**To:** design team
**Subject:** kick-off, hull-painting boom robot

Our customer coats ships in repair docks. Its painters work from lifts with hand-held guns, in solvent mist, and film thickness varies. It wants a self-propelled boom robot that sprays the hull from the dock floor, and will take 30 a year for its yards.

**Work**
- Spray from 1 m to 20 m above the floor, and 17 m out from the slewing centre.
- Cover at least 500 m² an hour while spraying, at least 0.2 mm wet in one pass.
- Keep distance from the plating automatically. Follow flare and bilge: 40° up, down and to each side, and a quarter turn for level strips.

**Supplies**
- The customer's pump on the dock sends paint at 250 bar; its relief opens at 350 bar. Clean compressed air comes the same way.
- The hanging lines load the head with 15 kg.
- There is no mains supply beside the hull.

**Site**
- Ramps of 1 in 5, and 4 km/h between berths.
- The floor falls by up to 3°, and one wheel may stand 120 mm above the others.
- Treat the space round the spray head as zone 1, IIB T4.
- If main power fails, the boom must come in and down within 10 minutes.

**Transport**
- Within the 2.55 m road width, under 13.5 m long and under 18 t.

**Money**
- Build cost at most €180,000 each at this volume. Dock mechanics do the servicing, so wearing parts must be replaceable without special equipment.

Processes and suppliers are open. Please return with a layout, the load cases, and a plain statement of what is met and what still needs a test.

# The design

## What 20 m up and 17 m out ask for

Two poses size the machine. The boom steep and fully out sets its length. The boom level and fully out sets bending, lifting torque and tipping.

A scissor platform gives the height but not the outreach, so I take a luffing, telescoping boom on a turntable.

With one extension, the tip pin must stand (20.3 − 2.4) / sin 71° = 18.9 m from the pivot. Drawn in, that boom is about 10.7 m long. Tail and head add 3 m, which breaks the 13.5 m limit. Two extensions of 6.5 m bring the tip pin from 8.97 to 21.97 m, and the stowed machine is about 12.1 m long.

## A boom of ordinary plate

The sections are 380 × 440, 328 × 388 and 276 × 336 mm, all with 6 mm walls. Each is two press-braked channels welded together.

High-strength plate would save weight, but the cost aim favours S355 if it holds. I estimate 291 kN m about the pivot, level and fully out. Even that whole moment on the outer section gives 291 × 10⁶ / (1.29 × 10⁶) = 226 MPa, against a yield of 355.

The local load at the mouths is harder. Pads there carry up to 49 kN each, so welded soles of 20 and 10 mm spread it to the webs. I estimate 305 MPa in the outer mouth's wall, which strain gauges must confirm. That leaves 355 / 305 = 1.16 to yield where lifting booms want about 1.5, so the outer section is S460, with 460 / 305 = 1.51, bare for an estimate. The other two stay S355: the middle one sees an estimated 230 MPa at the end of its tail slot, 355 / 230 = 1.54, and the inner one carries less. Fatigue at the soles' welds, which a better grade doesn't help, has to be worked out before release; if it fails, soles and walls there must be thicker. The model that follows doesn't have the levelling jacks yet; they, the fatigue sum and the tipping proof hold up its release.

The sections and the nose of the telescope cylinder slide on 25 acetal pads in 20 mm gaps. Shims under the flat pads set the play and take up wear.

## Lifting, extending and slewing

The luff cylinder has a 160 mm bore: 21 MPa × 20,106 mm² = 422 kN. On its shortest lever of 717 mm, with the boom steep, that is 303 kN m, rated at 300. Level and fully out the boom asks 291, and there the lever of 943 mm gives 398.

One cylinder moves the middle section, and ropes over sheaves move the inner one equally. A second cylinder would need oil lines to a moving section. Greased pads drag with about 52 kN against the 80 kN rated. Dry pads, with friction over 0.23, would stall it level and fully out, so greasing is a real service duty.

On a 3° fall the boom turns the slew axis with at most 291 × sin 3° = 15 kN m, and at the 4° where the tilt sensor stops it with 291 × sin 4° = 20.3 kN m. The drive gives 20 and peaks at 22, and the controller stops the boom short of fully out. Wind is left out: the customer must name the strongest it works in, and slewing, arm swing and tipping must be recalculated with it. A bought four-point bearing carries the turntable, and an iron counterweight stands behind the boom foot.

A master cylinder at the foot feeds a slave at the tip, which keeps the arm level. A valve trims it. The slave gives 7 kN m against about 2.1 asked.

## Getting about the dock

There is no mains, so a 36 kW diesel drives the pumps. Four hydraulic wheel drives give 4 × 6.6 / 0.5 = 52.8 kN. A 1 in 5 ramp asks 157 × 0.196 = 31 kN, plus rolling drag.

The steering axle rocks 4° each way, and two cylinders lock it when the boom rises. The steering gives 7.3 kN m. Scrub on dry concrete has to be tested.

## A light wrist in solvent mist

Level and fully out, every 100 kg at the head adds 0.1 × 9.81 × 23 = 23 kN m to lifting and nearly as much to tipping. A complete six-axis painting robot would also repeat moves that the boom already makes, so the boom does the large moves and a short arm does the rest.

A hydraulic rotary actuator swings the arm. Three 48 V servos with strain wave gears give pitch and yaw of 45° and roll of 90°, each way. Pitch asks about 620 of 680 N m and yaw about 359 of 380.

Flameproof housings round every servo would add weight, so the servos sit in hollow A356 castings under purge air. The air runs from the head's box through the hollow shafts into the welded arm, where one sensor proves the whole path. The volume is 60 L. Five changes at 40 L/min take 7.5 minutes, and the timer is set to 10. Valves, rangefinders and touch switches outside this air are bought flameproof or potted.

## Laying on the paint

Four guns at a pitch of 229 mm, with fans of 457 mm, overlap by half and cover 916 mm. At 1.07 L/min each, with a fifth lost as mist, 0.26 m/s leaves 0.24 mm.

The boom can't hold that speed everywhere. Drawn in and level, luffing at 1.2°/s lifts the tip at only 0.19 m/s. The rate is then 0.188 × 0.916 × 3600 = 620 m²/h and the film 0.33 mm. The customer must say whether its paint may lie that thick; if not, luffing there must be 0.26 / 0.188 = 1.38 times faster.

Three rangefinders give distance and tilt. Two sprung switches reach 97 mm ahead of the hood and stop the boom at a touch.

## Thirty a year

Most steel parts are laser- or plasma-cut plate, welded, with pin bores and bearing seats machined afterwards. Pressed or die-cast parts would need tools that 30 sets can't repay. Patterns are justified only for five sand castings: the counterweight, three wrist links and the head's mast. The two side covers are vacuum-formed ABS, because laying up laminate by hand takes longer for each cover.

Wheel drives, slewing bearing, cylinders, servos, valves and engine are bought. The main pins are chromed 42CrMo4 in bronze bushes. Welded forks vary by up to 3 mm, so selected stainless shims set their end play.

## Eight lines to the tip

Four hoses and four electric lines climb through a closed 60 × 40 mm tube beside the boom. They turn into an energy chain and continue in a carrier that slides along the middle section. The paint and air lines hang directly from the head and stay off the boom.

## Building and servicing

Weld, machine and paint the frames first. Then fit axle, wheels, slewing bearing and turntable. Nest the boom on the bench with its pads, cylinder and ropes, and lift it in as a unit. Arm and head are also built and leak-tested on the bench before they are pinned on.

Two rope adjusters stand in the open under the outer section's mouth and tension all four ropes. The 12 pads at the mouths unbolt from outside; one of them lies behind the hose guide, which has to come off first. The bolts of the other 13 lie inside the boom, so the sections must be drawn apart to change them. A plugged hole in the turntable floor reaches every inner bearing bolt in turn.

## Check against the brief

- **Height, 1 to 20 m:** met; the head's centre reaches 22.8 m, and drawn in at 12° below level the tip pin comes down to 0.4 m.
- **Outreach, 17 m:** to be tested. The controller will allow 19 m and lifting torque suffices, but tipping on a 3° fall needs a trial. The boom runs until its sensor reads 4°, so tipping must be worked out and tried at 4°, forward at 19 m and backward with the boom steep and drawn in. If it fails forward, the controller's limit must come down towards 17 m before the counterweight grows, which would worsen tipping backward.
- **Rate, 500 m²/h:** met, 620 at the slowest place.
- **Film, 0.2 mm:** met by calculation, 0.24 to 0.33 mm; uneven where the boom is slow, which the customer has yet to judge.
- **Distance keeping:** to be tested.
- **Head angles, 40° and a quarter turn:** met. The arm droops by 5°, so pitch gives 40° up and 50° down; yaw gives 45° to each side and roll 90°.
- **Hanging lines, 15 kg:** to be tested. The arm swing then needs an estimated 1,499 of its 1,500 N m, so the head can take no more weight. Pitch and yaw are nearly as tight: the head has to be weighed, and any drive it overloads replaced by a larger size.
- **Paint at 250 bar, 350 at relief:** guns and filter are rated for 350; the manifold has to be proof-tested, and the head's paint hoses and nipples still need a rating to match.
- **No mains:** met by the diesel.
- **Ramp:** met on pull, 52.8 kN against 31 plus rolling drag; braking and tipping on it aren't shown and need their own sums. **Speed, 4 km/h:** to be tested; the wheel drives are rated for 5 km/h, but 4 km/h already asks 85 L/min from the pump.
- **Uneven floor:** the wheels keep contact, since 120 mm rocks the axle 3.2° of its 4°. Missed for spraying with a wheel raised: a rear one tilts the chassis 3.2° across and 1.4° along (60 mm in 2,500), or 3.5° in all, which a 3° fall can raise to 6.5°; a front one still gives 1.4 + 3 = 4.4°, and the tilt sensor stops the boom at 4°. Four levelling jacks, as far apart as the wheels, must be added; their stroke, mass and price have to be worked out, and their oil feed too, since all seven ways of the rotary manifold are taken.
- **Zone 1, IIB T4:** to be tested and certified.
- **Lowering without main power:** met by calculation. 24.9 + 11.8 L at 5 L/min from a battery pump take 7.3 minutes.
- **Width:** met, 2.49 m. **Length:** met, 12.1 m. **Mass:** estimated at 16 t without the levelling jacks, to be weighed with them.
- **Servicing:** missed for the 13 pads inside the boom, which need a crane to draw the sections apart. The mouth pads change with hand tools, once a trestle under the boom's nose takes the load off them. Question to the customer: may the dock's own crane count as ordinary equipment for this job?
- **€180,000:** not costed; parts and labour have yet to be priced. Mostly S355 plate, few tools and bought drives serve it.

design.py (build123d, millimetres) builds the pieces and their assembly, and ends with product, the parts list, where each made piece names the folder of its shop programs. Its other words: bodies: what moves as one, the first standing still; joins: how the copies of a body hold; joints: a tree, each at 0 in the pose drawn; stops: copies that meet at the end of a range; loops: pins that close a linkage; couples: gears, screws, belts and cables; followers: pushed along until they touch; rolls: how it runs on the floor; cables: drawn only; order: each copy with the way it comes from, and how far; show: about six seconds of the product at work; along: threaded on before the wire is fixed; yearly: how many are made in a year; spec: the ratings, loads, sizes and flows of such a product; drives: what moves each axis; tools: tool points with their payload. Part 1 of 6:

FILE: design.py
"""Hull-painting boom robot: a four-wheel carrier, a turntable, a three-section boom, a five-axis arm and a spray hood."""
import functools
import math
from collections import namedtuple

from build123d import *


X, Y, Z = Vector(1, 0, 0), Vector(0, 1, 0), Vector(0, 0, 1)
BOTH = (-1, 1)  # near side, far side
ON_BASE = (Align.CENTER, Align.CENTER, Align.MIN)

# Stock, screws, pins and bushes
HEAVY, PLATE, CHEEK, LIGHT = 40, 25, 15, 10
GAP = 0.5  # end play beside everything that turns
PIN_PLAY, BUSH_GRIP, BUSH_FLANGE = 0.1, 0.08, 5
THREAD = {3: 0.5, 4: 0.7, 5: 0.8, 6: 1, 8: 1.25, 10: 1.5, 12: 1.75, 16: 2, 20: 2.5}
CLEAR = {3: 3.2, 4: 4.5, 5: 5.5, 6: 6.6, 8: 9, 10: 11, 12: 13.5, 16: 17.5, 20: 22}
HEX_HEAD = {6: (10, 4), 8: (13, 5.3), 10: (16, 6.4), 12: (18, 7.5), 16: (24, 10), 20: (30, 12.5)}
WIDE_WASHER = (8.4, 24, 2)  # ISO 7093 M8
THRUST_WASHER, TRUNNION_WASHER = (35.1, 45, 1), (50.1, 62, 1)  # DIN 988
SEALS = {6: (6.2, 10, 1), 12: (12.2, 18, 1.5)}  # bonded seals, likewise
FINE = 1.5  # pitch of ports, glands and panel parts
PINS = {70: (84, 10, 6), 50: (62, 8, 5), 35: (44, 6, 4), 12: (18, 3, 2.5)}  # head across, head high, tail
CLIPS = {70: (67, 2.5, 80), 50: (47, 2, 57), 35: (33, 1.5, 41), 12: (11.5, 1, 15.5)}  # DIN 471: groove, thick, across
BUSHES = {70: (80, 70, 96), 50: (58, 30, 76), 35: (41, 30, 54)}  # seat, length, flange across
SHIM_T, SHIMS = 3, {70: 86, 50: 76, 35: 54}  # thick, and across for each pin
END_ROOM = SHIM_T + GAP  # on each side of what turns in a welded fork
SLEEVES, NIPPLE_Z = {70: 120, 35: 64}, {70: -85, 35: 0}
WRAPPED = (35, 39, 30)  # ISO 3547 bush: bore, seat, length
PIN_FLAT, PIN_STOP = 1, (15, 40, LIGHT)  # the flat of a pin's head from its shank, and the bar beside it

# Chassis: x across, y along
CHASSIS_TURN = -7
WHEEL_X, AXLE_Y, TYRE_R, TYRE_W, RIM_R, LUGS = 1060, 1250, 500, 350, 311, 20
HUB_X, HUB_FACE, RIM_DISC = 860, 135, 12
HUB_PLATE, MOTOR_D, MOTOR_CIRCLE, MOTOR_SCREWS, WHEEL_CIRCLE = 340, 180, 230, 12, 275
MOTOR_SEAT = (274, 3)  # across, deep
FRAME_X, FRAME_LAND, FRAME_LOW, DECK_TOP = 550, 20, 380, 1000
FRAME_TOP, DECK_X = DECK_TOP - HEAVY, FRAME_X + FRAME_LAND
END_Y, BAY_Y, RIB_Y = -1450, -935, 500
REAR_Y = AXLE_Y - HUB_PLATE / 2
LIFT_EYE, TOW_X = (450, -1430), 320
ROCK_Z, ROCK = 520, 4
KINGPIN_X, EAR_Z, EAR_T, STEER_ARM, STEER = 760, 140, 30, (-30, 225), 30
FORK_Z = EAR_Z + EAR_T + BUSH_FLANGE + END_ROOM
KINGPIN_HEAD, KINGPIN_CIRCLE = (100, 10), 76
AXLE_TOP = TYRE_R + FORK_Z + HEAVY
AXLE_W, WEB_X, WEB_Y, STEER_X = 260, 605, 110, 130
BAY = BAY_Y - END_Y - PLATE
LOCK_X, LOCK_Z, LOCK_D, LOCK_TRAVEL = 600, FRAME_TOP - 85, 70, 43  # the barrel bears on the deck
LOCK_BOLTS, FRAME_WAY, FRAME_WAY_D = [(-60, 0), (60, 0)], BAY_Y - 110, 70
TIE_BAR, TIE_END, TIE_LAP, CLEVIS_THROAT = (80, 32), 75, 100, 58
LINK_GRIP, TIE_GRIP, KINGPIN_GRIP = 2 * CHEEK + GAP + PLATE, TIE_BAR[1] + 2 * CHEEK, FORK_Z + HEAVY - EAR_Z
DIVIDER_AT, DIVIDER, DIVIDER_FEET = (380, 0), (120, 320, 130), (80, 260)

# Slew ring and rotary manifold
MODULE, RING_TEETH, PINION_TEETH = 8, 105, 17
PINION_Y = MODULE * (RING_TEETH - PINION_TEETH) / 2
RACE_R, RING_H, INNER_CIRCLE, OUTER_CIRCLE, RING_BOLTS = 498, 90, 924, 1076, 24
SEAT_T, SEAT_RIM, SEAT_BORES, BACKLASH = 10, 12, (864, 1000), 0.4  # the seat rings are faced down from CHEEK, which leaves a rim that centres the bearing
RING_LOW, BEARING_H = DECK_TOP + SEAT_T, 100
SLEW_CIRCLE, SLEW_PILOT, SWIVEL_CIRCLE, SWIVEL_D, SWIVEL_FLATS = 210, 170, 220, 160, 110
STAY_BOLTS, SWIVEL_WAY, SOCKET_WAY = [(-185, -50), (-185, 50)], 280, 56
ENCODER_TOOTH, ENCODER_WAY, ENCODER_CIRCLE = 26, 160, 186
ENCODER_PLAY = 0.6  # off the nylon teeth, which swell when warm and damp

# Turntable: x toward the hull
FLOOR_LOW, FLOOR_T = RING_LOW + BEARING_H + SEAT_T, 30
FLOOR = FLOOR_LOW + FLOOR_T
TOWER_Y, TAIL_X = 295, -2160
TOWER_OUT = TOWER_Y + PLATE
PIVOT, LUFF_BASE, MASTER_BASE = (-1700, 2410), (-1150, 1560), (-1700, FLOOR + 55)
HOSE_WAY, HOSE_WAY_D, HOSE_SLOT, SLOT = (-640, 1265), 170, (620, 1430), (500, 130, 50)
TIES_X = (-850, 1000)
SEAM_X, BODY_Y, WEIGHT_DRAFT = -1725, 1245, 1.5
WEIGHT_LOW, NOTCH_Y = 1105, 350  # it swings over a tyre that the axle has rocked up to 1078
WEIGHT_PLAN, PANEL_PLAN = (1020, 1900, 460), (930, 2000, 490)  # at the foot: how far behind the seam, radius across the tail, radius at the corners
CREASE_FALL, TAIL_RISE, WEIGHT_CHIN = 9, 8, 35  # the crease falls toward the tail, where the top has flattened to this slope; the lower edge's chamfer
PANEL_Z, LEDGE_SLOPE, BROW_SLOPE, PANEL_RUN_OUT, PANEL_R = (1220, 1805), 10, 2, 40, 12  # the sunk panel between its ledge and its brow
WEIGHT_WALL, WEIGHT_RIB, RIB_DRAFT, POCKET_R = 44, 28, 1, 12  # the ribs at the seam
RIBS_Y, RIBS_Z = (100, 368, 530, 690, 850, 1010), (1360, 1550, 1740)
WEIGHT_BOLTS, BOLT_BAY = [(y, z) for z in (WEIGHT_LOW + 35, 1918) for y in (-200, 0, 200)], (280, 240)
ENGINE_AT, ENGINE_FEET, MOUNT_H, CRANK_Z, BELL_X = (-850, 800), (460, 460), 50, 260, 430
EXHAUST, PUMP_BOLTS = (480, 200), [(-73, 0), (73, 0)]  # SAE B two-bolt flange
SILENCER_Z, SHIELD_X, SHIELD_Z, SHIELD_T, SHIELD_BOLTS = 570, (-220, 540), 675, 1.5, [(x, EXHAUST[1]) for x in (-130, 130, 420)]
BAFFLE_X, OUTLET_X = -1430, -1520
BATTERY_AT, BATTERY, BATTERY_FEET = (620, 650), (340, 350, 215), (380, 280)
ISOLATOR_AT, CONTACTOR_AT = (930, 640), (930, 470)
TANKS_AT, TANK, TANK_T, TANK_FEET = [(-1090, -815), (-330, -815)], (660, 420, 600), 4, (320, 470)
TANK_PORTS, PORT_D, PORT_TOP = [(-200, 0), (200, 80)], 48, TANK[2] + PLATE
TANK_END_Y, DRAIN_WAY, SUCTION_AT, SUCTION_D, GAUGE_Z, GAUGE_L = TANK[1] / 2 - 10, 110, (-240, 90), 60, 350, 381
CLEANING_D, CLEANING_RIM, CLEANING_CIRCLE, CLEANING_T = 160, 230, 195, 8
STANDBY_AT, STANDBY_FEET = (315, 800), (140, 70)
VALVES_AT, VALVE_FEET = (620, -500), (440, 120)
STAND_AT, BOX_Z = (560, -760), 1530
MONITOR_X, MONITOR_CASE, MONITOR_BOLTS, MONITOR_PITCH = 125, (160, 110, 85), [(-95, 0), (95, 0)], 20  # the purge monitor behind the stand
TILT_AT, SENSOR_BOLTS = (880, 0), [(-40, 0), (40, 0)]

# Side covers
COVER_X, COVER_Y, COVER_RIM, COVER_TOP, COVER_WALL = -1705, 360, 1140, 1955, 7
RIM_RISE, ROOF_RISE, FLANK_LEAN, FLANK_TAPER, SHOULDER = 4, 14, 6, 1, 42  # degrees
NOSES = {-1: (1400, 22, 50), 1: (1210, 7, 30)}  # of each cover's front: x at the rim, lean, radius of its edge
NOSE_ROWS = [(350, 0, 0), (520, 3, 5), (700, 24, 32), (880, 76, 72), (1060, 160, 130), (1260, 275, 215), (1460, 405, 330)]  # x, drop, narrowing
FACET_ROWS, FACET_R = [(600, 0, 0), (1050, 65, 130), (1260, 235, 280)], 50  # likewise, of the far cover's short nose; the radius between its facets
SHOULDER_W, CREASE_R, RIDGE_R = 140, 80, 130
SCOOP_ROWS = [(-620, -6), (-400, 15), (-100, 20), (350, 20), (700, 17), (880, 9), (1060, -8)]  # x, depth
FAR_SCOOP_ROWS = [*SCOOP_ROWS[:3], (200, 19), (400, 11), (560, -6)]
SCOOP_Z, SCOOP_H = 240, 620  # above the rim
POSTS_X, HINGE_Y, RIB, RIB_T, RIB_DROP, COVER_OPEN = (-1500, 195), 392, 50, 5, 32, 60
STRUT_BASE, STRUT_ARM, STRUT_OFF = (900, 1800), 200, 13  # shut, the weight wins (225 to 186 N m); open, the struts do (200 to 170)
LATCH_AT, BEACON_AT = (-360, 1280), (-100, 820)
RIB_BOLTS, RIB_HOLE, HINGE_FLOAT = (70, 280, 490), 11, 5  # wide holes and a floating front hinge let the cover grow with heat
KEEPER_Y, KEEPER_BOLTS, OUTER_STOP_AT = 1140, [(-70, -38), (70, -38)], (100, 1360)
BUFFERS, BUFFER_H = [(-88, 125), (88, 125)], 57  # the latch squeezes them by 2 to 3
VENT_D, VENT_PITCH, VENT_Z, VENT_ROWS, VENT_FIELDS = 60, 80, 1320, 7, ((-1630, 3), (-1300, 6))  # first x and columns of the outlet and the inlet
GRILLE, GRILLE_BOLTS, GRILLE_COLUMNS = (236, 630, 2), (160, 590), 3
GRILLE_SLOT, GRILLE_PITCH = (8, 64), 10  # ISO 13857 asks for 20 behind a slot of 8; the nearest hot or driven part is 60 away

# Control boxes
BOX, BOX_T, LID_T, GASKET_T = (400, 300, 119), 2, 5, 6
PILLAR_Z, PILLAR_H = BOX_T + SEALS[6][2], 120
LID_Z = PILLAR_Z + PILLAR_H  # squeezes the gasket by a third
PILLARS, BOARD, BOARD_HOLES, BOARD_T, STANDOFF = (360, 260), (260, 130), (248, 118), 1.6, 10
GLANDS, PLUG_Y, PLUG_SPREAD = range(-110, 111, 44), 45, 0.9
# One line to each gland: battery, engine, valves, outer stop, radio, boom; on the head three rangefinders, purge air, gun valves, wrist
LEADS = ((10, 10, 13, 6, 6, 10), (6, 6, 6, 6, 10, 10))
RELIEF_X, OUTFLOW_X, GLAND_HOLE = GLANDS[-1] + GLANDS.step, GLANDS[0] - GLANDS.step, 20.5
PURGE_HOSE, WRIST_LEAD = 13, 10  # the hose, of bore 10, takes the purge air on from the head's box to the wrist
METER_AT, START_AT, KEY_AT, RESET_AT, STOP_AT = ((x, 70) for x in range(-110, 111, 55))
FUNCTIONS = [(x, -60) for x in range(-125, 126, 50)]
TOGGLES, PANEL_PARTS = [*FUNCTIONS, START_AT], [STOP_AT, KEY_AT, METER_AT, RESET_AT]

# Boom: x along it from the pivot, sections drawn in
LUFF, LUFF_RANGE, STROKE, RUN_OUT = 35, (-12, 71), 6500, 700
BOOM_Z, WALL, BEND_R, SLIDE_GAP = -85, 6, 15, 20
SECTIONS = {"base": (380, 440, -150, 8140), "mid": (328, 388, 80, 8400), "fly": (276, 336, 800, 8766)}  # wide, deep, from, to
BASE_Y, MID_Y, FLY_Y = (SECTIONS[s][0] / 2 for s in SECTIONS)
BASE_LOW, BASE_TOP = BOOM_Z - SECTIONS["base"][1] / 2, BOOM_Z + SECTIONS["base"][1] / 2
FOOT_X, MOUTH_X = SECTIONS["base"][2:]
LUFF_LUG, MASTER_LUG, RING_T, COLLAR_X = (2790, -390), (180, BASE_LOW - PLATE - 55), 20, 7760
SADDLE_L, DRAIN, DRAIN_Y = 280, (30, 50), 130
LUFF_BARREL, BOOT_D = 1690, 180
MASTER_EYE = 23  # floats by 2.5 between its welded lugs
PAD, PAD_HOLES, PAD_CUP, PAD_CHAMFER = (180, 76, SLIDE_GAP - GAP), [(-50, 0), (50, 0)], 27, 2
CORNER_PLAY, GREASE_AT, GREASE_BACK = 2, (0, 38), 2000
COLLAR_SOLE_T, MID_SOLE_T, SOLE_LAND, PAD_BOLT_WAY, NIPPLE_WAY = 20, 10, 10, 32, 24
INSERT_D, INSERT_H, INSERT_FLANGE = 20, 12, (26, 3)
PAD_IN, PAD_TAB = 62, 20  # the screws from the inner section's side, and a corner pad's tab past them
RAM_Z, RAM_D, RAM_BORE, RAM_ROD, ROD_PIN_X, GLAND_X, TRUNNION_X = -30, 125, 110, 85, 220, 600, 680
BLOCK_Y, BLOCK_LEAD, TRUNNION_L = MID_Y - WALL - 4, 8, 40  # the cylinder's blocks pass the welded walls with 4 on each side
TAIL_SLOT, TAIL_DOUBLER = 70, (88, 480, -125, 80)  # wide; from, to, low, high
TAIL_RIBS, TAIL_RIB_LOW = (95, 268), 66
SHEAVE_D, SHEAVE_RIM, SHEAVE_W, ROPE_Y, ROPE_D = 180, 200, 30, 105, 10
REAR_SHEAVE, NOSE_SHEAVE, SLIDER_X = (490, -196), (7560, -50), 7520
GUARD, GUARD_R, GUARD_ANGLES = (12, 60), 108, {NOSE_SHEAVE: (60, -60), REAR_SHEAVE: (110, 180)}  # pins that keep the ropes in their grooves
SHEAVE_GRIP = 2 * (ROPE_Y + THRUST_WASHER[2]) + SHEAVE_W
ANCHOR_X, ANCHOR_BOLTS, TAKE_UP = 830, (-75, -170), 40  # the ropes pull between the anchor's bolts
ROPE_WAY_X, ROPE_WAY, ROPE_DIP, ROPE_BLOCK = 7160, (230, 20), 5, (340, 420)  # the retraction ropes dip through the floor to blocks under the collar
REEL_AT, BOOM_SENSOR_AT, FOOT_WAY = (-60, -242), (0, 85), (60, -130)
TRACK_Y, TRACK_W, TRACK_T, TRAY_Z, TRAY_H, CARRIER_Z, CARRIER_H, CARRIER_W = 214, 74, 3, BASE_LOW, 80, -20, 100, 50
TRACK_MID, SHOE_X, SHOE_T, SHOE_BOLTS = TRACK_Y + TRACK_W / 2, 1290, 20, [(0, -18), (0, 18)]
TRAY_X, TRAY_ARMS, CARRIER_X, CARRIER_BOLTS = (950, 7850), range(1100, 7001, 1180), (1250, 8645), (8490, 8590)
CARRIER_Y, CARRIER_LOW, SKID_X, SKID, SKID_BOLTS = TRACK_MID - CARRIER_W / 2, CARRIER_Z - CARRIER_H / 2, 1380, (100, 59), [(-30, 0), (30, 0)]
GUIDE_X, GUIDE_Z, GUIDE_H = (1200, SECTIONS["mid"][3]), CARRIER_LOW - SHOE_T - GAP - TRACK_T, TRAY_H
LENGTHS = 3  # tray, guide and carrier are each butt welded from equal lengths, whose spare holes drain them
TRAY_L, GUIDE_L, CARRIER_L = ((end - start) // LENGTHS for start, end in (TRAY_X, GUIDE_X, CARRIER_X))
GUIDE_BOLTS = [(TRACK_MID + 20 * hand, GUIDE_Z - 22) for hand in BOTH]
CHAIN_LINK, CHAIN_BOLTS, CHAIN_SEAT, CHAIN_BRACKET_T = (54, 58, 46), [(12, 0), (42, 0)], 60, 5
CHAIN_END, CHAIN_HEAD = TRAY_X[1] - CHAIN_SEAT, CARRIER_X[0] - CHAIN_SEAT
CHAIN_LOW, CHAIN_Z = TRAY_Z + TRACK_T + CHAIN_LINK[2] / 2, CARRIER_LOW + CHAIN_LINK[2] / 2
TUBE, TUBE_X = (60, 40), (1050, 7050)
TUBE_Y, TUBE_Z = TRACK_Y + TRACK_W - TUBE[0] / 2, TRAY_Z - TUBE[1] / 2

# Arm: x forward from the tip pin
TIP_PIN, TIP_DROOP, LEVEL_RANGE = (8970, -158), 40, (-38, 57)
LEVEL_BASE, LEVEL_LUG, EYE_FLOAT = (8160, 5), (22, -160), 2
BRACKET_X, BRACKET_T, BRACKET_Y = 110, 20, SHEAVE_GRIP / 2 - CHEEK
SWING_X, SWING_LOW, SWING_TOP, SWING_CIRCLE, SWING = 250, -165, 110, 90, 80
SWING_BOLTS, SWING_FLANGE = [(y, z) for y in (-50, 50) for z in (-120, 65)], (130, 20)
SWING_FOOT = SWING_LOW + SHIM_T
ARM_FROM, ARM_TO, ARM_Y, ARM_T, ARM_SLOPE = 350, 720, 80, 8, 9
HATCH_AT, HATCH_BOLTS, CONVERTER_BOLTS = (540, -55), (290, 170), [(-105, 0), (105, 0)]
ARM_BACK_X, ARM_BACK_T, ARM_VENT_AT, ARM_VENT_D, ARM_VENT_H = ARM_FROM + 13, 4, (400, 34), 32, 90
# One line to each gland in the arm's floor: wrist cable; the converter's minus, tip harness, the converter's plus, inclinometer; the vent's sensor, the swing's sensor
ARM_WAYS, ARM_LEADS = [(410, -24), *[(x, 36) for x in range(504, 613, 36)], (522, -2), (558, -2)], (WRIST_LEAD, 11, 10, 11, 6, 6, 6)
ARM_SENSOR = 170  # down the roof's slope
PITCH_AT, LINKS, ARM_FLANGE_T, PITCH, YAW, ROLL = (890, -110), (260, 260), 15, 45, 45, 90
SEAT_Z, OUTPUT_Z, CASE_FLANGE, CASE_RIM, CASE_TURNS = 55, 120, 12, 8, (45, 135, 0)  # the cases are turned to where their plugs have room
# Strain wave gears of size 50 for pitch and 40 for yaw and roll, with flanges ISO 9409-1-160-6-M10 and ISO 9409-1-125-6-M10
Servo = namedtuple("Servo", "seat case_circle back flange tool_circle pilot")
PITCH_SIZE, WRIST_SIZE = Servo(225, 247, 110, 200, 160, 100), Servo(180, 202, 75, 160, 125, 80)
SERVO_SIZES = [PITCH_SIZE, WRIST_SIZE, WRIST_SIZE]
SHAFT_BORE, SHAFT_END, SHAFT_LANE, SERVO_PORTS = 40, OUTPUT_Z + 5, 9, (14, 100)  # the hollow shafts; the purge ports in each motor and their circle

# Wrist: three hollow castings. Forearm and pitch arm are drawn round the pitch axis, z to the near side; the link arm round the yaw axis
CAST, CAST_DRAFT, LAND, SWEEP_GAP = 4, 1.5, 2, 4  # wall; degrees; how far a machined seat stands proud; room beside what swings past
SEAT_WALL, HUB_T, WELL_WALL = 13, 11, 5
HAND_HOLE, WRIST_LID, WRIST_LID_T, WRIST_LID_CIRCLE, LID_LAND, LID_RIM = 180, 218, 2, 199, 220, 10
FOREARM_ROOT, FOREARM_SIDES, FOREARM_EDGE = ARM_TO + ARM_FLANGE_T - PITCH_AT[0], (-152, 104), 20
FOREARM = [(-120, -62, 30), (0, 0, 144), (-120, 145, 30)]  # centre and radius of each lobe
FOREARM_FOOT, FOOT_RISE, FOOT_BOLTS, FOOT_WINDOW, FOOT_BOSS = (184, 216, 11), 42, (80, 160), 120, (26, 21)
FOREARM_WAY, WAY_D, PLUG_D, PORT_RIM = (-92, 108), 40, 100, 7
PITCH_ARM = [(0, 10, 150), (60, -125, 85), (250, -45, 110), (420, -15), (420, 205)]  # from the side
CHEEK_OUT, CHEEK_TO, BELLY_FROM, PITCH_EDGE = 152, 195, 25, 24
BELLY_PORT = (181, -183, 16)  # x, height, slope
TURRET_R, TURRET_TOP, TURRET_EDGE = 120, 186, 8
BARREL_ROWS = [(128, 102, 104, 82), (313, 120, 150, 86)]  # x, radius round the roll servo, height and radius of the crest
BARREL_EDGES = (34, 6)

# Head: x forward, with the hood's back at MAST and the tool flange at TOOL_X
MAST, TOOL_X, MAST_PARTING, MAST_Z = 150, 35, 75, (-580, 505)
# Column, chest and the pod under it: half width, from, to, corner radius; x of the back and its edge radius; likewise of the front
MAST_BODIES = [(98, *MAST_Z, 94, (-14, 82), (139, 60)), (186, -200, 440, 120, (-24, 80), (147, 56)), (168, -345, -130, 100, (-95, 70), (143, 56))]
MAST_WAY, MAST_WAY_Y, MAST_WINDOW, MAST_BOSS = -50, 189, (146, 192), (24, 20)
HOOD_W, HOOD_T = 1500, 2.5
HOOD = [(435, 445), (233, 392), (MAST, 182), (MAST, -296), (435, -326)]
HOOD_BOLTS = [(y, z) for y in (-80, 80) for z in (-250, 145)]
GUN_Z, GUN_PITCH, BAR_T, BAR_BOLTS, GUN_BOLTS = 60, 229, 15, (-70, 70), (-24, 24)
GUNS_Y = [(k - 1.5) * GUN_PITCH for k in range(4)]
HEAD_BOX_AT, PAINT_AT, AIR_AT = (-580, -55), (-300, -235), (480, -215)
PAINT_BLOCK, PAINT_PORTS, BLOCK_BOLTS = (166, 30, 79), (-48, -16, 16, 48), [(-72, 0), (72, 0)]
SPOT_FACE = (22, 0.5)  # for the filter's seal
FILTER_STAY_Y, FILTER_STAY_Z, FILTER_STAY_T, FILTER_RING, FILTER_BOLTS = 104, -470, 5, 108, [(MAST_PARTING, -435), (MAST_PARTING, -390)]
FINDERS, FEELERS, LIP_BACK = [(0, 0), (3, -660), (3, 660)], [(0, -690), (0, 690)], 120  # panel of the hood and y of each; how far behind the lip
PURGE_AT, FEELER_REACH, FINDER_TAIL, TERMINAL_BOX = (500, 40), 100, 85, (55, 80, 75)


def sin(degrees):
    return math.sin(math.radians(degrees))


def cos(degrees):
    return math.cos(math.radians(degrees))


def tan(degrees):
    return math.tan(math.radians(degrees))


def circle(d, count, start=0):
    """The points of a bolt circle."""
    return [(d / 2 * cos(start + 360 * k / count), d / 2 * sin(start + 360 * k / count)) for k in range(count)]


def corners(size, at=(0, 0)):
    """The four points of a bolt rectangle."""
    return [(at[0] + i * size[0] / 2, at[1] + j * size[1] / 2) for i in BOTH for j in BOTH]


def shifted(points, by):
    return [(x + by[0], y + by[1]) for x, y in points]


def symmetric(half):
    """A whole outline from its right half, listed upward."""
    return [*half, *[(-c[0], *c[1:]) for c in reversed(half)]]


def xz(point, y=0):
    return Vector(point[0], y, point[1])


def facing(point, way):
    """A place whose z points that way."""
    return Location(Plane(origin=point, z_dir=way))


def side(y):
    """Stands a plate drawn in x and z upright, its thickness toward -y."""
    return Pos(0, y, 0) * Rot(90, 0, 0)


def sides(inner, thick):
    return [side(-inner), side(inner + thick)]


def across(x):
    """Stands a plate drawn in y and z upright, its thickness toward +x."""
    return Location(Plane.YZ.offset(x))


def on(place, points, z=0):
    return [place * Pos(x, y, z) for x, y in points]


def under(place, points, z=0):
    return [p * Rot(180, 0, 0) for p in on(place, points, z)]


def each(piece, places, frame=Location()):
    return [frame * place * piece for place in places]


def spot(place, *point):
    return (place * Pos(*point)).position


def aim(place, way):
    return spot(place, way) - place.position


class Ram:
    """A cylinder in the xy plane of a frame, from its base pin to a lug that swings about a pivot."""

    def __init__(self, frame, base, pivot, lug, swing):
        base, pivot, lug = Vector(base), Vector(pivot), Vector(lug)
        now = pivot + lug - base
        lines = [pivot + lug.rotate(Axis.Z, swing[0] + (swing[1] - swing[0]) * k / 20) - base for k in range(21)]
        turns = [math.degrees(math.atan2(now.cross(line).Z, now.dot(line))) for line in lines]
        self.shut, self.open = min(line.length for line in lines), max(line.length for line in lines)
        self.travel, self.turn = [self.shut - now.length, self.open - now.length], [min(turns), max(turns)]
        self.barrel = frame * Location(Plane(origin=base, x_dir=Z.cross(now), z_dir=now))
        self.rod = self.barrel * Pos(0, 0, now.length)
        self.axis = aim(frame, Z)


# Where each link stands
CHASSIS = Rot(0, 0, CHASSIS_TURN)
AXLE = CHASSIS * Pos(0, -AXLE_Y, TYRE_R)
KNUCKLES = [AXLE * Pos(KINGPIN_X, 0, 0), AXLE * Pos(-KINGPIN_X, 0, 0) * Rot(0, 180, 0)]
HUBS = [CHASSIS * Pos(i * HUB_X, j * AXLE_Y, TYRE_R) * Rot(0, 90 * i, 0) for j in BOTH for i in (1, -1)]
BOOM = Pos(xz(PIVOT)) * Rot(0, -LUFF, 0)
MID, FLY = BOOM * Pos(RUN_OUT, 0, 0), BOOM * Pos(2 * RUN_OUT, 0, 0)
TIP = FLY * Pos(xz(TIP_PIN)) * Rot(0, TIP_DROOP, 0)
WRIST = TIP * Pos(xz(PITCH_AT))
SERVOS = [WRIST * side(0), WRIST * Pos(LINKS[0], 0, 0), WRIST * across(sum(LINKS))]
CASES = [servo * Rot(0, 0, turn) for servo, turn in zip(SERVOS, CASE_TURNS)]
HEAD = WRIST * Pos(sum(LINKS) + OUTPUT_Z - TOOL_X, 0, 0)
HOOD_BACK = HEAD * across(MAST)
ENGINE, VALVES = Pos(*ENGINE_AT, FLOOR), Pos(*VALVES_AT, FLOOR)
PUMP = ENGINE * Pos(0, 0, CRANK_Z) * across(BELL_X)
TANKS = [Pos(*at, FLOOR) for at in TANKS_AT]
SLEW_DRIVE = Pos(0, PINION_Y, FLOOR)
SLEW_ENCODER = Rot(0, 0, 360 * ENCODER_TOOTH / RING_TEETH) * SLEW_DRIVE
ROPE_LEAD = Pos(ROPE_WAY_X, 0, BASE_LOW + WALL + ROPE_D / 2 + GAP) * Rot(0, ROPE_DIP, 0)
STAND = Pos(STAND_AT[0], 0, BOX_Z) * side(STAND_AT[1])
BOXES = [STAND * Pos(0, 0, LIGHT), HOOD_BACK * Pos(*HEAD_BOX_AT) * Rot(0, 180, 0) * Rot(0, 0, -90)]
ARM_ROOF = Pos(ARM_FROM, 0, SWING_TOP + LIGHT) * Rot(0, ARM_SLOPE, 0)
COVER = Pos(COVER_X, 0, COVER_RIM) * Rot(0, -RIM_RISE, 0)
HINGE_Z = COVER_TOP + (HINGE_Y - COVER_Y) * tan(ROOF_RISE) - (COVER_WALL + RIB_DROP) / cos(ROOF_RISE)

LUFF_SWING = [angle - LUFF for angle in LUFF_RANGE]
LUFF_RAM = Ram(side(0), LUFF_BASE, PIVOT, Vector(LUFF_LUG).rotate(Axis.Z, LUFF), LUFF_SWING)
MASTER_RAM = Ram(side(0), MASTER_BASE, PIVOT, Vector(MASTER_LUG).rotate(Axis.Z, LUFF), LUFF_SWING)
LEVEL_RAM = Ram(FLY * side(0), LEVEL_BASE, TIP_PIN, Vector(LEVEL_LUG).rotate(Axis.Z, -TIP_DROOP), LEVEL_RANGE)
STEER_RAM = Ram(AXLE * Pos(0, 0, EAR_Z + EAR_T / 2), (STEER_X, STEER_ARM[1]), (KINGPIN_X, 0), STEER_ARM, (-STEER, STEER))


def outward(hand, x):
    """The upright plane at x, its first axis pointing out to that side of the turntable."""
    return Location(Plane(origin=(x, 0, 0), x_dir=Y * hand, z_dir=X * hand))


STRUTS = [Ram(outward(hand, x - LIGHT / 2 - STRUT_OFF), STRUT_BASE, (HINGE_Y, HINGE_Z), Vector(STRUT_ARM, 0).rotate(Axis.Z, ROOF_RISE), (0, COVER_OPEN))
          for hand in BOTH for x in POSTS_X]


# Sketches and features that many pieces share
def outline(points, plane=Plane.XY):
    """A polygon; a third number rounds that corner."""
    with BuildSketch(plane) as shape:
        Polygon(*[p[:2] for p in points], align=None)
        for x, y, r in (p for p in points if len(p) == 3):
            fillet(shape.vertices().sort_by_distance((x, y, 0))[0], r)
    return shape.sketch


def lobed(points, plane=Plane.XY):
    """An outline that runs anticlockwise through corners, and tangent round lobes given as centre and radius."""
    lobes = [(Vector(p[:2]), p[2] if len(p) == 3 else 0) for p in points]
    pairs = list(zip(lobes, lobes[1:] + lobes[:1]))
    normals = [math.degrees(math.atan2((b - a).Y, (b - a).X) - math.acos((r - s) / (b - a).length)) for (a, r), (b, s) in pairs]
    with BuildSketch(plane) as shape:
        with BuildLine():
            for k, ((a, r), (b, s)) in enumerate(pairs):
                before, after = normals[k - 1], normals[k]
                if r:
                    CenterArc(a, r, before, (after - before) % 360)
                Line(a + X.rotate(Axis.Z, after) * r, b + X.rotate(Axis.Z, after) * s)
        make_face()
    return shape.sketch


def oblong(size, radius, at=(0, 0), plane=Plane.XY):
    with BuildSketch(plane) as shape:
        with Locations(at):
            RectangleRounded(*size[:2], radius)
    return shape.sketch


def inside(points, thick):
    """The line that runs one thickness to the left of an open polyline."""
    normals = [Z.cross(Vector(b) - Vector(a)).normalized() for a, b in zip(points, points[1:])]
    mitres = [(a + b) / (1 + a.dot(b)) for a, b in zip(normals[:1] + normals, normals + normals[-1:])]
    return [(x + m.X * thick, y + m.Y * thick) for (x, y), m in zip(points, mitres)]


def folded(points, thick, radius, plane=Plane.XY):
    """The section of a sheet whose outer face follows the points, always turning left."""
    inner = inside(points, thick)[::-1]
    return outline([points[0], *[(*p, radius + thick) for p in points[1:-1]], points[-1], inner[0], *[(*p, radius) for p in inner[1:-1]], inner[-1]], plane)


def drill(points, d, plane=Plane.XY, depth=None):
    with Locations(*on(Location(plane), points)):
        Hole(d / 2, depth)


def tap(points, d, plane, depth, pitch=None):
    """Blind threads, with their tap drill four pitches deeper."""
    pitch = pitch or THREAD[d]
    drill(points, d, plane, depth)
    blind(points, d - pitch, plane, depth + 4 * pitch)


def blind(points, d, plane, depth):
    drill(points, d, plane, depth)
    with Locations(*under(Location(plane), points, -depth)):
        Cone(d / 2, 0, d / 2 / tan(59), align=ON_BASE, mode=Mode.SUBTRACT)


def rod(d, start, end, mode=Mode.ADD):
    with Locations(facing(start, Vector(end) - Vector(start))):
        Cylinder(d / 2, (Vector(end) - Vector(start)).length, align=ON_BASE, mode=mode)


def block(low, high, mode=Mode.ADD):
    with Locations(low):
        Box(*(Vector(high) - Vector(low)), align=Align.MIN, mode=mode)


def lathe(profile, mode=Mode.ADD):
    """Revolves (radius, z) corners about z."""
    revolve(outline(profile, Plane.XZ), Axis.Z, mode=mode)


def hexagon(flats, z=0):
    with BuildSketch(Plane.XY.offset(z)) as shape:
        RegularPolygon(flats / 2, 6, major_radius=False)
    return shape.sketch


def involute(teeth, root, tip, thicker, start, z):
    """A toothed outline of the slew gears' module, with a tooth at the angle start."""
    base = MODULE * teeth / 2 * cos(20)

    def flank(middle, hand, r):
        pressure = math.acos(min(base / r, 1))
        half = math.degrees((math.pi / 2 + thicker / MODULE) / teeth + tan(20) - math.radians(20) - math.tan(pressure) + pressure)
        return r * cos(middle + hand * half), r * sin(middle + hand * half)

    low = max(root, base)
    radii = sorted({root, *(low + (tip - low) * k / 3 for k in range(4))})
    return outline([flank(start + 360 * k / teeth, hand, r) for k in range(teeth) for hand in BOTH for r in radii[::-hand]], Plane.XY.offset(z))


# Standard parts
@functools.cache
def make_bolt(d, length):
    """ISO 4017."""
    with BuildPart() as bolt:
        extrude(hexagon(HEX_HEAD[d][0]), HEX_HEAD[d][1])
        rod(d, (0, 0, 0), (0, 0, -length))
    return bolt.part


@functools.cache
def make_screw(d, length):
    """ISO 4762."""
    with BuildPart() as screw:
        Cylinder({3: 5.5, 4: 7, 5: 8.5, 6: 10, 8: 13, 10: 16}.get(d, 1.5 * d) / 2, d, align=ON_BASE)
        rod(d, (0, 0, 0), (0, 0, -length))
        extrude(hexagon(0.8 * d, d / 2), d, mode=Mode.SUBTRACT)
    return screw.part


def make_nut(d, flats, high):
    with BuildPart() as nut:
        extrude(hexagon(flats), high)
        Hole(d / 2)
    return nut.part


def make_lock_nut():
    """ISO 7040 M8."""
    with BuildPart() as nut:
        extrude(hexagon(13), 6.8)
        lathe([(0, 6.8), (6.1, 6.8), (5.2, 9.2), (0, 9.2)])
        Hole(4)
    return nut.part


def make_washer(hole, wide, thick):
    with BuildPart() as washer:
        Cylinder(wide / 2, thick, align=ON_BASE)
        Hole(hole / 2)
    return washer.part


def make_wrapped_bush():
    bore, seat, length = WRAPPED
    with BuildPart() as part:
        Cylinder((seat + BUSH_GRIP) / 2, length)
        chamfer(part.edges().filter_by(GeomType.CIRCLE), 0.8)
        Hole(bore / 2)
    return part.part


def make_grease_nipple():
    """DIN 71412 A M8."""
    with BuildPart() as nipple:
        extrude(hexagon(9, 1), 3)
        lathe([(0, -8), (4, -8), (4, 4), (2.3, 6), (3.25, 8), (2.2, 11), (0, 11)])
    return nipple.part


def make_grommet(hole, wall):
    r = hole / 2
    with BuildPart() as grommet:
        lathe([(r - 4, -3, 2), (r + 2, -3), (r + 2, 0), (r, 0), (r, wall), (r + 2, wall), (r + 2, wall + 3), (r - 4, wall + 3, 2)])
    return grommet.part


def make_circlip(d):
    groove, thick, wide = CLIPS[d]
    with BuildPart() as clip:
        Cylinder(wide / 2, thick, align=ON_BASE)
        Hole(groove / 2)
        block((0, -d / 16, 0), (wide, d / 16, thick), Mode.SUBTRACT)
    return clip.part


def clipped(pins, grip):
    """Where the circlips of these pins sit."""
    return [place * Pos(0, 0, -grip - GAP) * Rot(180, 0, 0) for place in pins]


# Pins, bushes and sleeves
def pin(d, grip, flat=False):
    """A headed pin with a lead-in and a DIN 471 groove. A flat on its head lies against a stop, so that it is the bushes that turn."""
    (head, high, tail), (groove, thick, _) = PINS[d], CLIPS[d]
    r, near, far = (d - PIN_PLAY) / 2, -grip - GAP + 0.1, -grip - GAP - thick - 0.05
    with BuildPart() as part:
        lathe([(0, high), (head / 2 - 1, high), (head / 2, high - 1), (head / 2, 0), (r, 0), (r, far - tail + 1), (r - 1, far - tail), (0, far - tail)])
        lathe([(groove / 2, near), (d, near), (d, far), (groove / 2, far)], Mode.SUBTRACT)
        if flat:
            block((d / 2 + PIN_FLAT, -head, 0), (head, head, high), Mode.SUBTRACT)
    return part.part


def bush(d):
    """A flanged bronze bush, tight in its seat. Its bore closes to d as it is pressed in."""
    seat, length, flange = BUSHES[d]
    r, bore = (seat + BUSH_GRIP) / 2, (d + BUSH_GRIP) / 2
    with BuildPart() as part:
        lathe([(bore, -length), (r - 0.8, -length), (r, 0.8 - length), (r, 0), (flange / 2, 0), (flange / 2, BUSH_FLANGE), (bore + 1, BUSH_FLANGE), (bore, BUSH_FLANGE - 1)])
    return part.part


def sleeve(d, room):
    """A thick tube, line-bored for two bushes after welding, that fills the room between two plates."""
    with BuildPart() as part:
        Cylinder(SLEEVES[d] / 2, room - 2 * (BUSH_FLANGE + END_ROOM))
        Hole(BUSHES[d][0] / 2)
        drill([(0, 0)], 8, Plane(nipple_seat(d)), SLEEVES[d] / 2)
    return part.part


def nipple_seat(d):
    """On a sleeve, over the grease room between its bushes."""
    return facing((0, -SLEEVES[d] / 2, NIPPLE_Z[d]), -Y)


def bushed(place, room):
    """Where the two bushes of a sleeve sit."""
    return [place * Rot(turn, 0, 0) * Pos(0, 0, room / 2 - BUSH_FLANGE - END_ROOM) for turn in (0, 180)]


def boss(length):
    with BuildPart() as part:
        Cylinder(65, length, align=ON_BASE)
        chamfer(part.edges().sort_by(Axis.Z)[-1], 3)
        Hole(35)
    return part.part


def make_pin_stop():
    with BuildPart() as stop:
        Box(*PIN_STOP, align=(Align.MIN, Align.CENTER, Align.MIN))
    return stop.part


# Welded forks are up to 3 wider or narrower than drawn. Shims, picked from 1 to 6 thick to suit the measured gap, set the end play inside them and behind the circlip.
def make_shim_70():
    return make_washer(70 + GAP, SHIMS[70], SHIM_T)


def make_shim_50():
    return make_washer(50 + GAP, SHIMS[50], SHIM_T)


def make_shim_35():
    return make_washer(35 + GAP, SHIMS[35], SHIM_T)


AXLE_FORK, TOWER_FORK, LUFF_FORK, FOOT_FORK, LEVEL_FORK, TIP_FORK = BAY + 2 * PLATE, 2 * TOWER_OUT, 2 * (BASE_Y + CHEEK + RING_T), 2 * (BASE_Y + CHEEK), 2 * FLY_Y, 2 * (FLY_Y + CHEEK)
LEVEL_ROOM = LEVEL_FORK - 2 * (WALL + CHEEK)


def make_axle_pin():
    return pin(70, AXLE_FORK + SHIM_T, flat=True)


def make_boom_pin():
    return pin(70, TOWER_FORK + SHIM_T, flat=True)


def make_luff_pin():
    return pin(70, LUFF_FORK + SHIM_T, flat=True)


KINGPIN_BOLTS = circle(KINGPIN_CIRCLE, 4, 45)


def make_kingpin():
    """Its flange is bolted to the axle, so that it neither turns nor drops out."""
    (wide, high), r, tail, middle = KINGPIN_HEAD, (50 - PIN_PLAY) / 2, -KINGPIN_GRIP - 3, EAR_T / 2 - KINGPIN_GRIP
    head = Plane.XY.offset(high)
    with BuildPart() as part:
        lathe([(0, high), (wide / 2 - 1, high), (wide / 2, high - 1), (wide / 2, 0), (r, 0), (r, tail + 1), (r - 1, tail), (0, tail)])
        drill(KINGPIN_BOLTS, CLEAR[10])
        drill([(0, 0)], 8, head, 12)  # grease way to the bush
        blind([(0, 0)], 8 - THREAD[8], head, high - middle + 3)
        drill([(0, middle)], 5, Plane.XZ.offset(25), 25)
    return part.part


def make_telescope_pin():
    return pin(50, FOOT_FORK + SHIM_T)


def make_link_pin():
    return pin(35, LINK_GRIP)


def make_tie_pin():
    return pin(35, TIE_GRIP)


def make_cross_pin():
    return pin(35, SHEAVE_GRIP)


def make_level_pin():
    return pin(35, LEVEL_FORK + SHIM_T, flat=True)


def make_tip_pin():
    return pin(35, TIP_FORK + SHIM_T, flat=True)


HINGE_GRIP, STRUT_EYES = LIGHT + GAP + RIB_T, (2 * (STRUT_OFF - GAP), 2 * (STRUT_OFF + LIGHT))
STRUT_GRIPS = (STRUT_EYES[0] + GAP + LIGHT, STRUT_EYES[1] + GAP + RIB_T)
FORK_GRIP = 2 * (LIGHT + HINGE_FLOAT) + RIB_T


def make_hinge_pin():
    return pin(12, HINGE_GRIP)


def make_fork_pin():
    return pin(12, FORK_GRIP)


def make_lower_strut_pin():
    return pin(12, STRUT_GRIPS[0])


def make_upper_strut_pin():
    return pin(12, STRUT_GRIPS[1])


def make_pivot_bush():
    return bush(70)


def make_kingpin_bush():
    return bush(50)


def make_tip_bush():
    return bush(35)


def make_axle_sleeve():
    return sleeve(70, BAY)


def make_foot_sleeve():
    return sleeve(70, 2 * TOWER_Y)


def make_tip_sleeve():
    return sleeve(35, 2 * FLY_Y)


def make_luff_boss():
    return boss(TOWER_Y - BASE_Y - PLATE)


def make_cheek_boss():
    return boss(RING_T)


def make_cylinder(ram, outer, bore, stem, length, pin_d, eye, widths, neck, valve=True, clevis=0):
    """Barrel and rod of a bought cylinder with bushed eyes, or with clevises of that gap; the piston stops on the cap and on the gland."""
    gland = piston = bore / 2
    cap = length - gland - piston - (ram.open - ram.shut) - 0.1
    with BuildPart() as barrel:
        lathe([(0, neck), (outer / 2 - outer / 10, neck), (outer / 2, neck + outer / 10), (outer / 2, length - gland), (outer * 0.53, length - gland), (outer * 0.53, length),
               (stem / 2 + 0.1, length), (stem / 2 + 0.1, length - gland), (bore / 2, length - gland), (bore / 2, cap - 0.1), (0, cap - 0.1)])
        tongue = (widths[0] if clevis else min(widths[0], outer * 0.55)) / 2
        block((-eye / 3, -tongue, 0), (eye / 3, tongue, neck + outer / 10))
        rod(eye, Y * -widths[0] / 2, Y * widths[0] / 2)
        if valve:  # valve or port block, and the pipe to the rod side
            block((bore / 2 + 1, -outer * 0.3, neck + outer / 4), (outer * 0.8, outer * 0.3, neck + outer))
            rod(outer / 8, (outer * 0.52, 0, neck + outer), (outer * 0.52, 0, length - 1.5 * gland))
        if clevis:
            block((-eye, -clevis / 2, -eye), (eye, clevis / 2, neck), Mode.SUBTRACT)
        drill([(0, 0)], pin_d, Plane.XZ)
    with BuildPart() as plunger:
        rod(bore - 0.2, Z * (cap - ram.shut), Z * (cap + piston - ram.shut))
        reach = min(ram.shut - length - 5, 1.6 * neck) if widths[1] < stem else 0
        rod(stem, Z * (cap + piston - ram.shut), Z * -reach)
        if reach:
            block((-stem / 2, -widths[1] / 2, -reach - 1), (stem / 2, widths[1] / 2, 0))
        rod(eye, Y * -widths[1] / 2, Y * widths[1] / 2)
        if clevis:
            block((-eye, -clevis / 2, -CLEVIS_THROAT), (eye, clevis / 2, eye), Mode.SUBTRACT)
        drill([(0, 0)], pin_d, Plane.XZ)
    return barrel.part, plunger.part

# Chassis
def make_deck():
    x, y = LIFT_EYE
    with BuildPart() as deck:
        extrude(outline(symmetric([(x, END_Y - FRAME_LAND), (DECK_X, y), (DECK_X, AXLE_Y + HUB_PLATE / 2 + FRAME_LAND)])), HEAVY)
        with Locations((x, y), (-x, y)):  # lifting eyes
            Cylinder(DECK_X - x, HEAVY, align=ON_BASE)
        drill([(x, y), (-x, y)], 110)
        drill([(0, 0)], SWIVEL_D + 4)
        drill(circle(SWIVEL_CIRCLE, 4, 45), 12)
        drill(circle(INNER_CIRCLE, RING_BOLTS), 20)
    return deck.part


def make_frame_side():
    stop = ROCK_Z + (AXLE_TOP - ROCK_Z) / cos(ROCK) + FRAME_X * tan(ROCK)  # the rocking axle stops on the notch
    with BuildPart() as plate:
        extrude(outline([(END_Y + PLATE, stop), (BAY_Y, stop), (BAY_Y, FRAME_LOW), (REAR_Y, FRAME_LOW), (REAR_Y, FRAME_TOP), (END_Y + PLATE, FRAME_TOP)]), PLATE)
        drill(shifted(LOCK_BOLTS, (-AXLE_Y, LOCK_Z)), 16)
        drill([(FRAME_WAY, LOCK_Z)], FRAME_WAY_D)  # hose way
    return plate.part


def make_end_plate():
    with BuildPart() as plate:
        extrude(outline(symmetric([(DECK_X, FRAME_LOW + 40, 40), (DECK_X, FRAME_TOP)])), PLATE)
        drill([(0, ROCK_Z)], 70)
    return plate.part


def make_bulkhead():
    with BuildPart() as plate:
        extrude(outline(symmetric([(FRAME_X - PLATE, FRAME_LOW), (FRAME_X - PLATE, FRAME_TOP)])), PLATE)
        extrude(oblong((500, 160), 60, (0, 800)), PLATE, mode=Mode.SUBTRACT)
        drill([(0, ROCK_Z)], 70)
    return plate.part


def make_belly():
    with BuildPart() as plate:
        extrude(outline(symmetric([(DECK_X, BAY_Y), (DECK_X, REAR_Y)])), PLATE)
        drill([(0, 0)], 500)
        drill(corners(DIVIDER_FEET, DIVIDER_AT), CLEAR[12])
    return plate.part


def make_fixed_axle_web():
    x, low, high = HUB_X - PLATE, TYRE_R - HUB_PLATE / 2, TYRE_R + HUB_PLATE / 2
    with BuildPart() as web:
        extrude(outline(symmetric([(x, low), (x, high - CHEEK), (DECK_X, high - CHEEK), (DECK_X, FRAME_TOP)])), PLATE)
        drill([(0, 800)], 120)
    return web.part


def make_fixed_axle_cap():
    with BuildPart() as cap:
        Box(HUB_X - PLATE - DECK_X, HUB_PLATE - PLATE, CHEEK, align=ON_BASE)
    return cap.part


def make_lashing_lug():
    with BuildPart() as lug:
        extrude(lobed([(0, -110), (0, 110), (-110, 20, 60)]), PLATE)
        drill([(-110, 20)], 60)
    return lug.part


MOTOR_BOLTS = circle(MOTOR_CIRCLE, MOTOR_SCREWS, 180 / MOTOR_SCREWS)


def make_hub_plate():
    """Faced and bored after welding. The bore takes the wheel's 74 kN; on the bare seat the screws hold 135 kN, and the drive's torque asks 65."""
    r, floor = MOTOR_SEAT[0] / 2, PLATE - MOTOR_SEAT[1]
    with BuildPart() as plate:
        Box(HUB_PLATE, HUB_PLATE, PLATE, align=ON_BASE)
        lathe([(0, floor), (r, floor), (r, PLATE - 1), (r + 1, PLATE), (0, PLATE)], Mode.SUBTRACT)
        Hole(MOTOR_D / 2)
        drill(MOTOR_BOLTS, CLEAR[16])
    return plate.part


def make_axle_flange():
    with BuildPart() as plate:
        extrude(lobed(symmetric([(WEB_X + 20, -AXLE_W / 2), (KINGPIN_X, 0, 68), (WEB_X + 20, AXLE_W / 2)])), HEAVY)
        drill([(-KINGPIN_X, 0), (KINGPIN_X, 0)], 50)
        tap([p for hand in BOTH for p in shifted(KINGPIN_BOLTS, (hand * KINGPIN_X, 0))], 10, Plane.XY.offset(HEAVY), 24)
    return plate.part


def make_axle_web():
    with BuildPart() as web:
        Box(2 * WEB_X, 2 * FORK_Z, PLATE, align=ON_BASE)
        drill([(0, ROCK_Z - TYRE_R)], SLEEVES[70] + 0.4)
    return web.part


def make_steering_lug():
    with BuildPart() as lug:
        extrude(lobed([(-70, WEB_Y), (45, WEB_Y), (0, STEER_ARM[1], 40)]), EAR_T)
        drill([(0, STEER_ARM[1])], WRAPPED[1])
    return lug.part


def make_knuckle_ear():
    root = HUB_X - PLATE - KINGPIN_X
    with BuildPart() as ear:
        extrude(lobed([(root, -130), (root, 150), (*STEER_ARM, 40), (0, 0, 55)]), EAR_T)
        Hole(BUSHES[50][0] / 2)
        drill([STEER_ARM], WRAPPED[1])
    return ear.part


def make_tie_rod():
    with BuildPart() as bar:
        Box(2 * (KINGPIN_X + STEER_ARM[0] - TIE_END), *TIE_BAR)
    return bar.part


def make_tie_cheek():
    """Two make a clevis at each end of the tie rod."""
    with BuildPart() as cheek:
        extrude(lobed([(-TIE_END - TIE_LAP, 26), (-TIE_END - TIE_LAP, -26), (0, 0, 35)]), CHEEK)
        drill([(0, 0)], 35)
    return cheek.part


def make_flow_divider():
    with BuildPart() as divider:
        extrude(oblong(DIVIDER, 12), DIVIDER[2])
        drill(corners(DIVIDER_FEET), 12, Plane.XY, 24)
    return divider.part


def make_lock_barrel():
    with BuildPart() as barrel:
        Box(2 * (LOCK_X - FRAME_X), 170, 170)
        chamfer(barrel.edges().filter_by(Axis.Z), 8)
        rod(LOCK_D + 0.2, Z * -85, Z * 0, Mode.SUBTRACT)
        rod(LOCK_D + 10.2, Z * (-LOCK_TRAVEL - 10), Z * (LOCK_TRAVEL + 10), Mode.SUBTRACT)
        drill(LOCK_BOLTS, CLEAR[16], Plane.YZ)
    return barrel.part


def make_lock_plunger():
    tip, r = AXLE_TOP - LOCK_Z, LOCK_D / 2
    with BuildPart() as plunger:
        lathe([(0, tip), (r, tip, r - 3), (r, -10), (r + 5, -10), (r + 5, 10), (0, 10)])
    return plunger.part


def make_wheel_motor():
    spigot, seat = (MOTOR_D - PIN_PLAY) / 2, -MOTOR_SEAT[1]
    with BuildPart() as motor:
        lathe([(0, -190), (70, -190, 12), (70, -120), (spigot, -100), (spigot, seat), (135, seat), (135, 30), (75, 30), (75, 150), (0, 150)])
        drill(MOTOR_BOLTS, 16)
    return motor.part


def make_wheel_hub():
    with BuildPart() as hub:
        lathe([(75.1, 30.5), (122, 30.5), (122, HUB_FACE - 25), (160, HUB_FACE - 25), (160, HUB_FACE), (110, HUB_FACE), (110, 270), (90, 290), (0, 290), (0, 150.5), (75.1, 150.5)])
        drill(circle(WHEEL_CIRCLE, 9), 16)
    return hub.part


def make_rim():
    """11.75 x 24.5, about the tyre's middle."""
    disc = HUB_X + HUB_FACE - WHEEL_X
    with BuildPart() as rim:
        lathe([(110.2, disc), (RIM_R - 8, disc), (RIM_R - 8, -158), (RIM_R + 20, -158), (RIM_R + 20, -150), (RIM_R, -150), (RIM_R, 150), (RIM_R + 20, 150), (RIM_R + 20, 158),
               (RIM_R - 8, 158), (RIM_R - 8, disc + RIM_DISC), (110.2, disc + RIM_DISC)])
        drill(circle(WHEEL_CIRCLE, 9), CLEAR[16])
    return rim.part


def make_tyre():
    """355/55 D625 with staggered chevron lugs."""
    half = [(RIM_R, 150), (RIM_R + 22, 150), (RIM_R + 70, TYRE_W / 2, 60), (TYRE_R - 12, TYRE_W / 2 - 4, 25), (TYRE_R, 70)]
    groove = [(-80, 8), (-45, 4), (20, 85), (62, 200), (-22, 200), (-42, 100)]
    with BuildPart() as tyre:
        lathe([*half, *[(c[0], -c[1], *c[2:]) for c in reversed(half)]])
        for hand in BOTH:
            floors = [Rot(0, 0, 360 * (k + hand / 4) / LUGS) * across(TYRE_R - 32) * Rot(-8 * hand, 0, 0) for k in range(LUGS)]
            extrude([outline([(u, hand * v) for u, v in groove], Plane(floor)).face() for floor in floors], 70, mode=Mode.SUBTRACT)
    return tyre.part


def seat_ring(bore, race, bolt_circle):
    """Faced and bored after welding."""
    fit, rim = race + PIN_PLAY, race + SEAT_RIM
    with BuildPart() as ring:
        lathe([(bore / 2, 0), (rim, 0), (rim, CHEEK), (fit + 1, CHEEK), (fit, CHEEK - 1), (fit, SEAT_T), (bore / 2, SEAT_T)])
        drill(circle(bolt_circle, RING_BOLTS), CLEAR[20])
    return ring.part


def make_deck_seat():
    return seat_ring(SEAT_BORES[0], RACE_R, INNER_CIRCLE)


def make_floor_seat():
    return seat_ring(SEAT_BORES[1], DECK_X, OUTER_CIRCLE)


def make_slew_inner_ring():
    pitch = MODULE * RING_TEETH / 2
    with BuildPart() as ring:
        lathe([(0, 0), (RACE_R, 0), (RACE_R, 40), (RACE_R + 15, 55), (RACE_R, 70), (RACE_R, RING_H), (0, RING_H)])
        extrude(involute(RING_TEETH, pitch - 0.8 * MODULE, pitch + 1.25 * MODULE, BACKLASH / 2, 90 - CHASSIS_TURN, 0), RING_H, mode=Mode.SUBTRACT)
        drill(circle(INNER_CIRCLE, RING_BOLTS), CLEAR[20])
    return ring.part


def make_slew_outer_ring():
    r, top = RACE_R + 0.2, BEARING_H
    with BuildPart() as ring:
        lathe([(r, top - RING_H), (DECK_X, top - RING_H), (DECK_X, top), (r, top), (r, 70), (r + 15, 55), (r, 40)])
        drill(circle(OUTER_CIRCLE, RING_BOLTS), 20, Plane.XY.offset(top), 45)
    return ring.part


def make_slew_motor():
    pilot = (SLEW_PILOT - PIN_PLAY) / 2
    with BuildPart() as motor:
        lathe([(35.1, -45), (pilot - 1, -45), (pilot, -44), (pilot, 0), (122, 0), (122, 20), (88, 20), (88, 190), (70, 200), (70, 260), (50, 270), (50, 370), (0, 370), (0, 60), (35.1, 60)])
        block((-45, 30, 290), (45, 85, 360))
        drill(circle(SLEW_CIRCLE, 6, 30), CLEAR[16])
    return motor.part


def make_slew_pinion():
    pitch, low = MODULE * PINION_TEETH / 2, RING_LOW + 4 - FLOOR
    with BuildPart() as pinion:
        extrude(involute(PINION_TEETH, pitch - 1.25 * MODULE, pitch + MODULE, -BACKLASH / 2, 90, low), 88)
        rod(70, Z * low, Z * 59.5)
    return pinion.part


def make_slew_encoder():
    with BuildPart() as case:
        lathe([(10.1, -40), (30, -40), (30, 0), (102, 0), (102, 6), (40, 6), (40, 90, 6), (0, 90), (0, 30), (10.1, 30)])
        drill(circle(ENCODER_CIRCLE, 4, 45), CLEAR[6])
    return case.part


def make_encoder_pinion():
    pitch, low = MODULE * PINION_TEETH / 2, RING_LOW + RING_H - 25 - FLOOR
    with BuildPart() as pinion:
        extrude(involute(PINION_TEETH, pitch - 1.25 * MODULE, pitch + MODULE, -ENCODER_PLAY, 90, low), 20)
        rod(20, Z * low, Z * 29.5)
    return pinion.part


def make_swivel_body():
    with BuildPart() as body:
        lathe([(0, -260), (SWIVEL_D / 2, -260), (SWIVEL_D / 2, 0), (130, 0), (130, 20), (50.1, 20), (50.1, -180), (60.1, -180), (60.1, -200), (0, -200)])
        drill(circle(SWIVEL_CIRCLE, 4, 45), CLEAR[12])
    return body.part
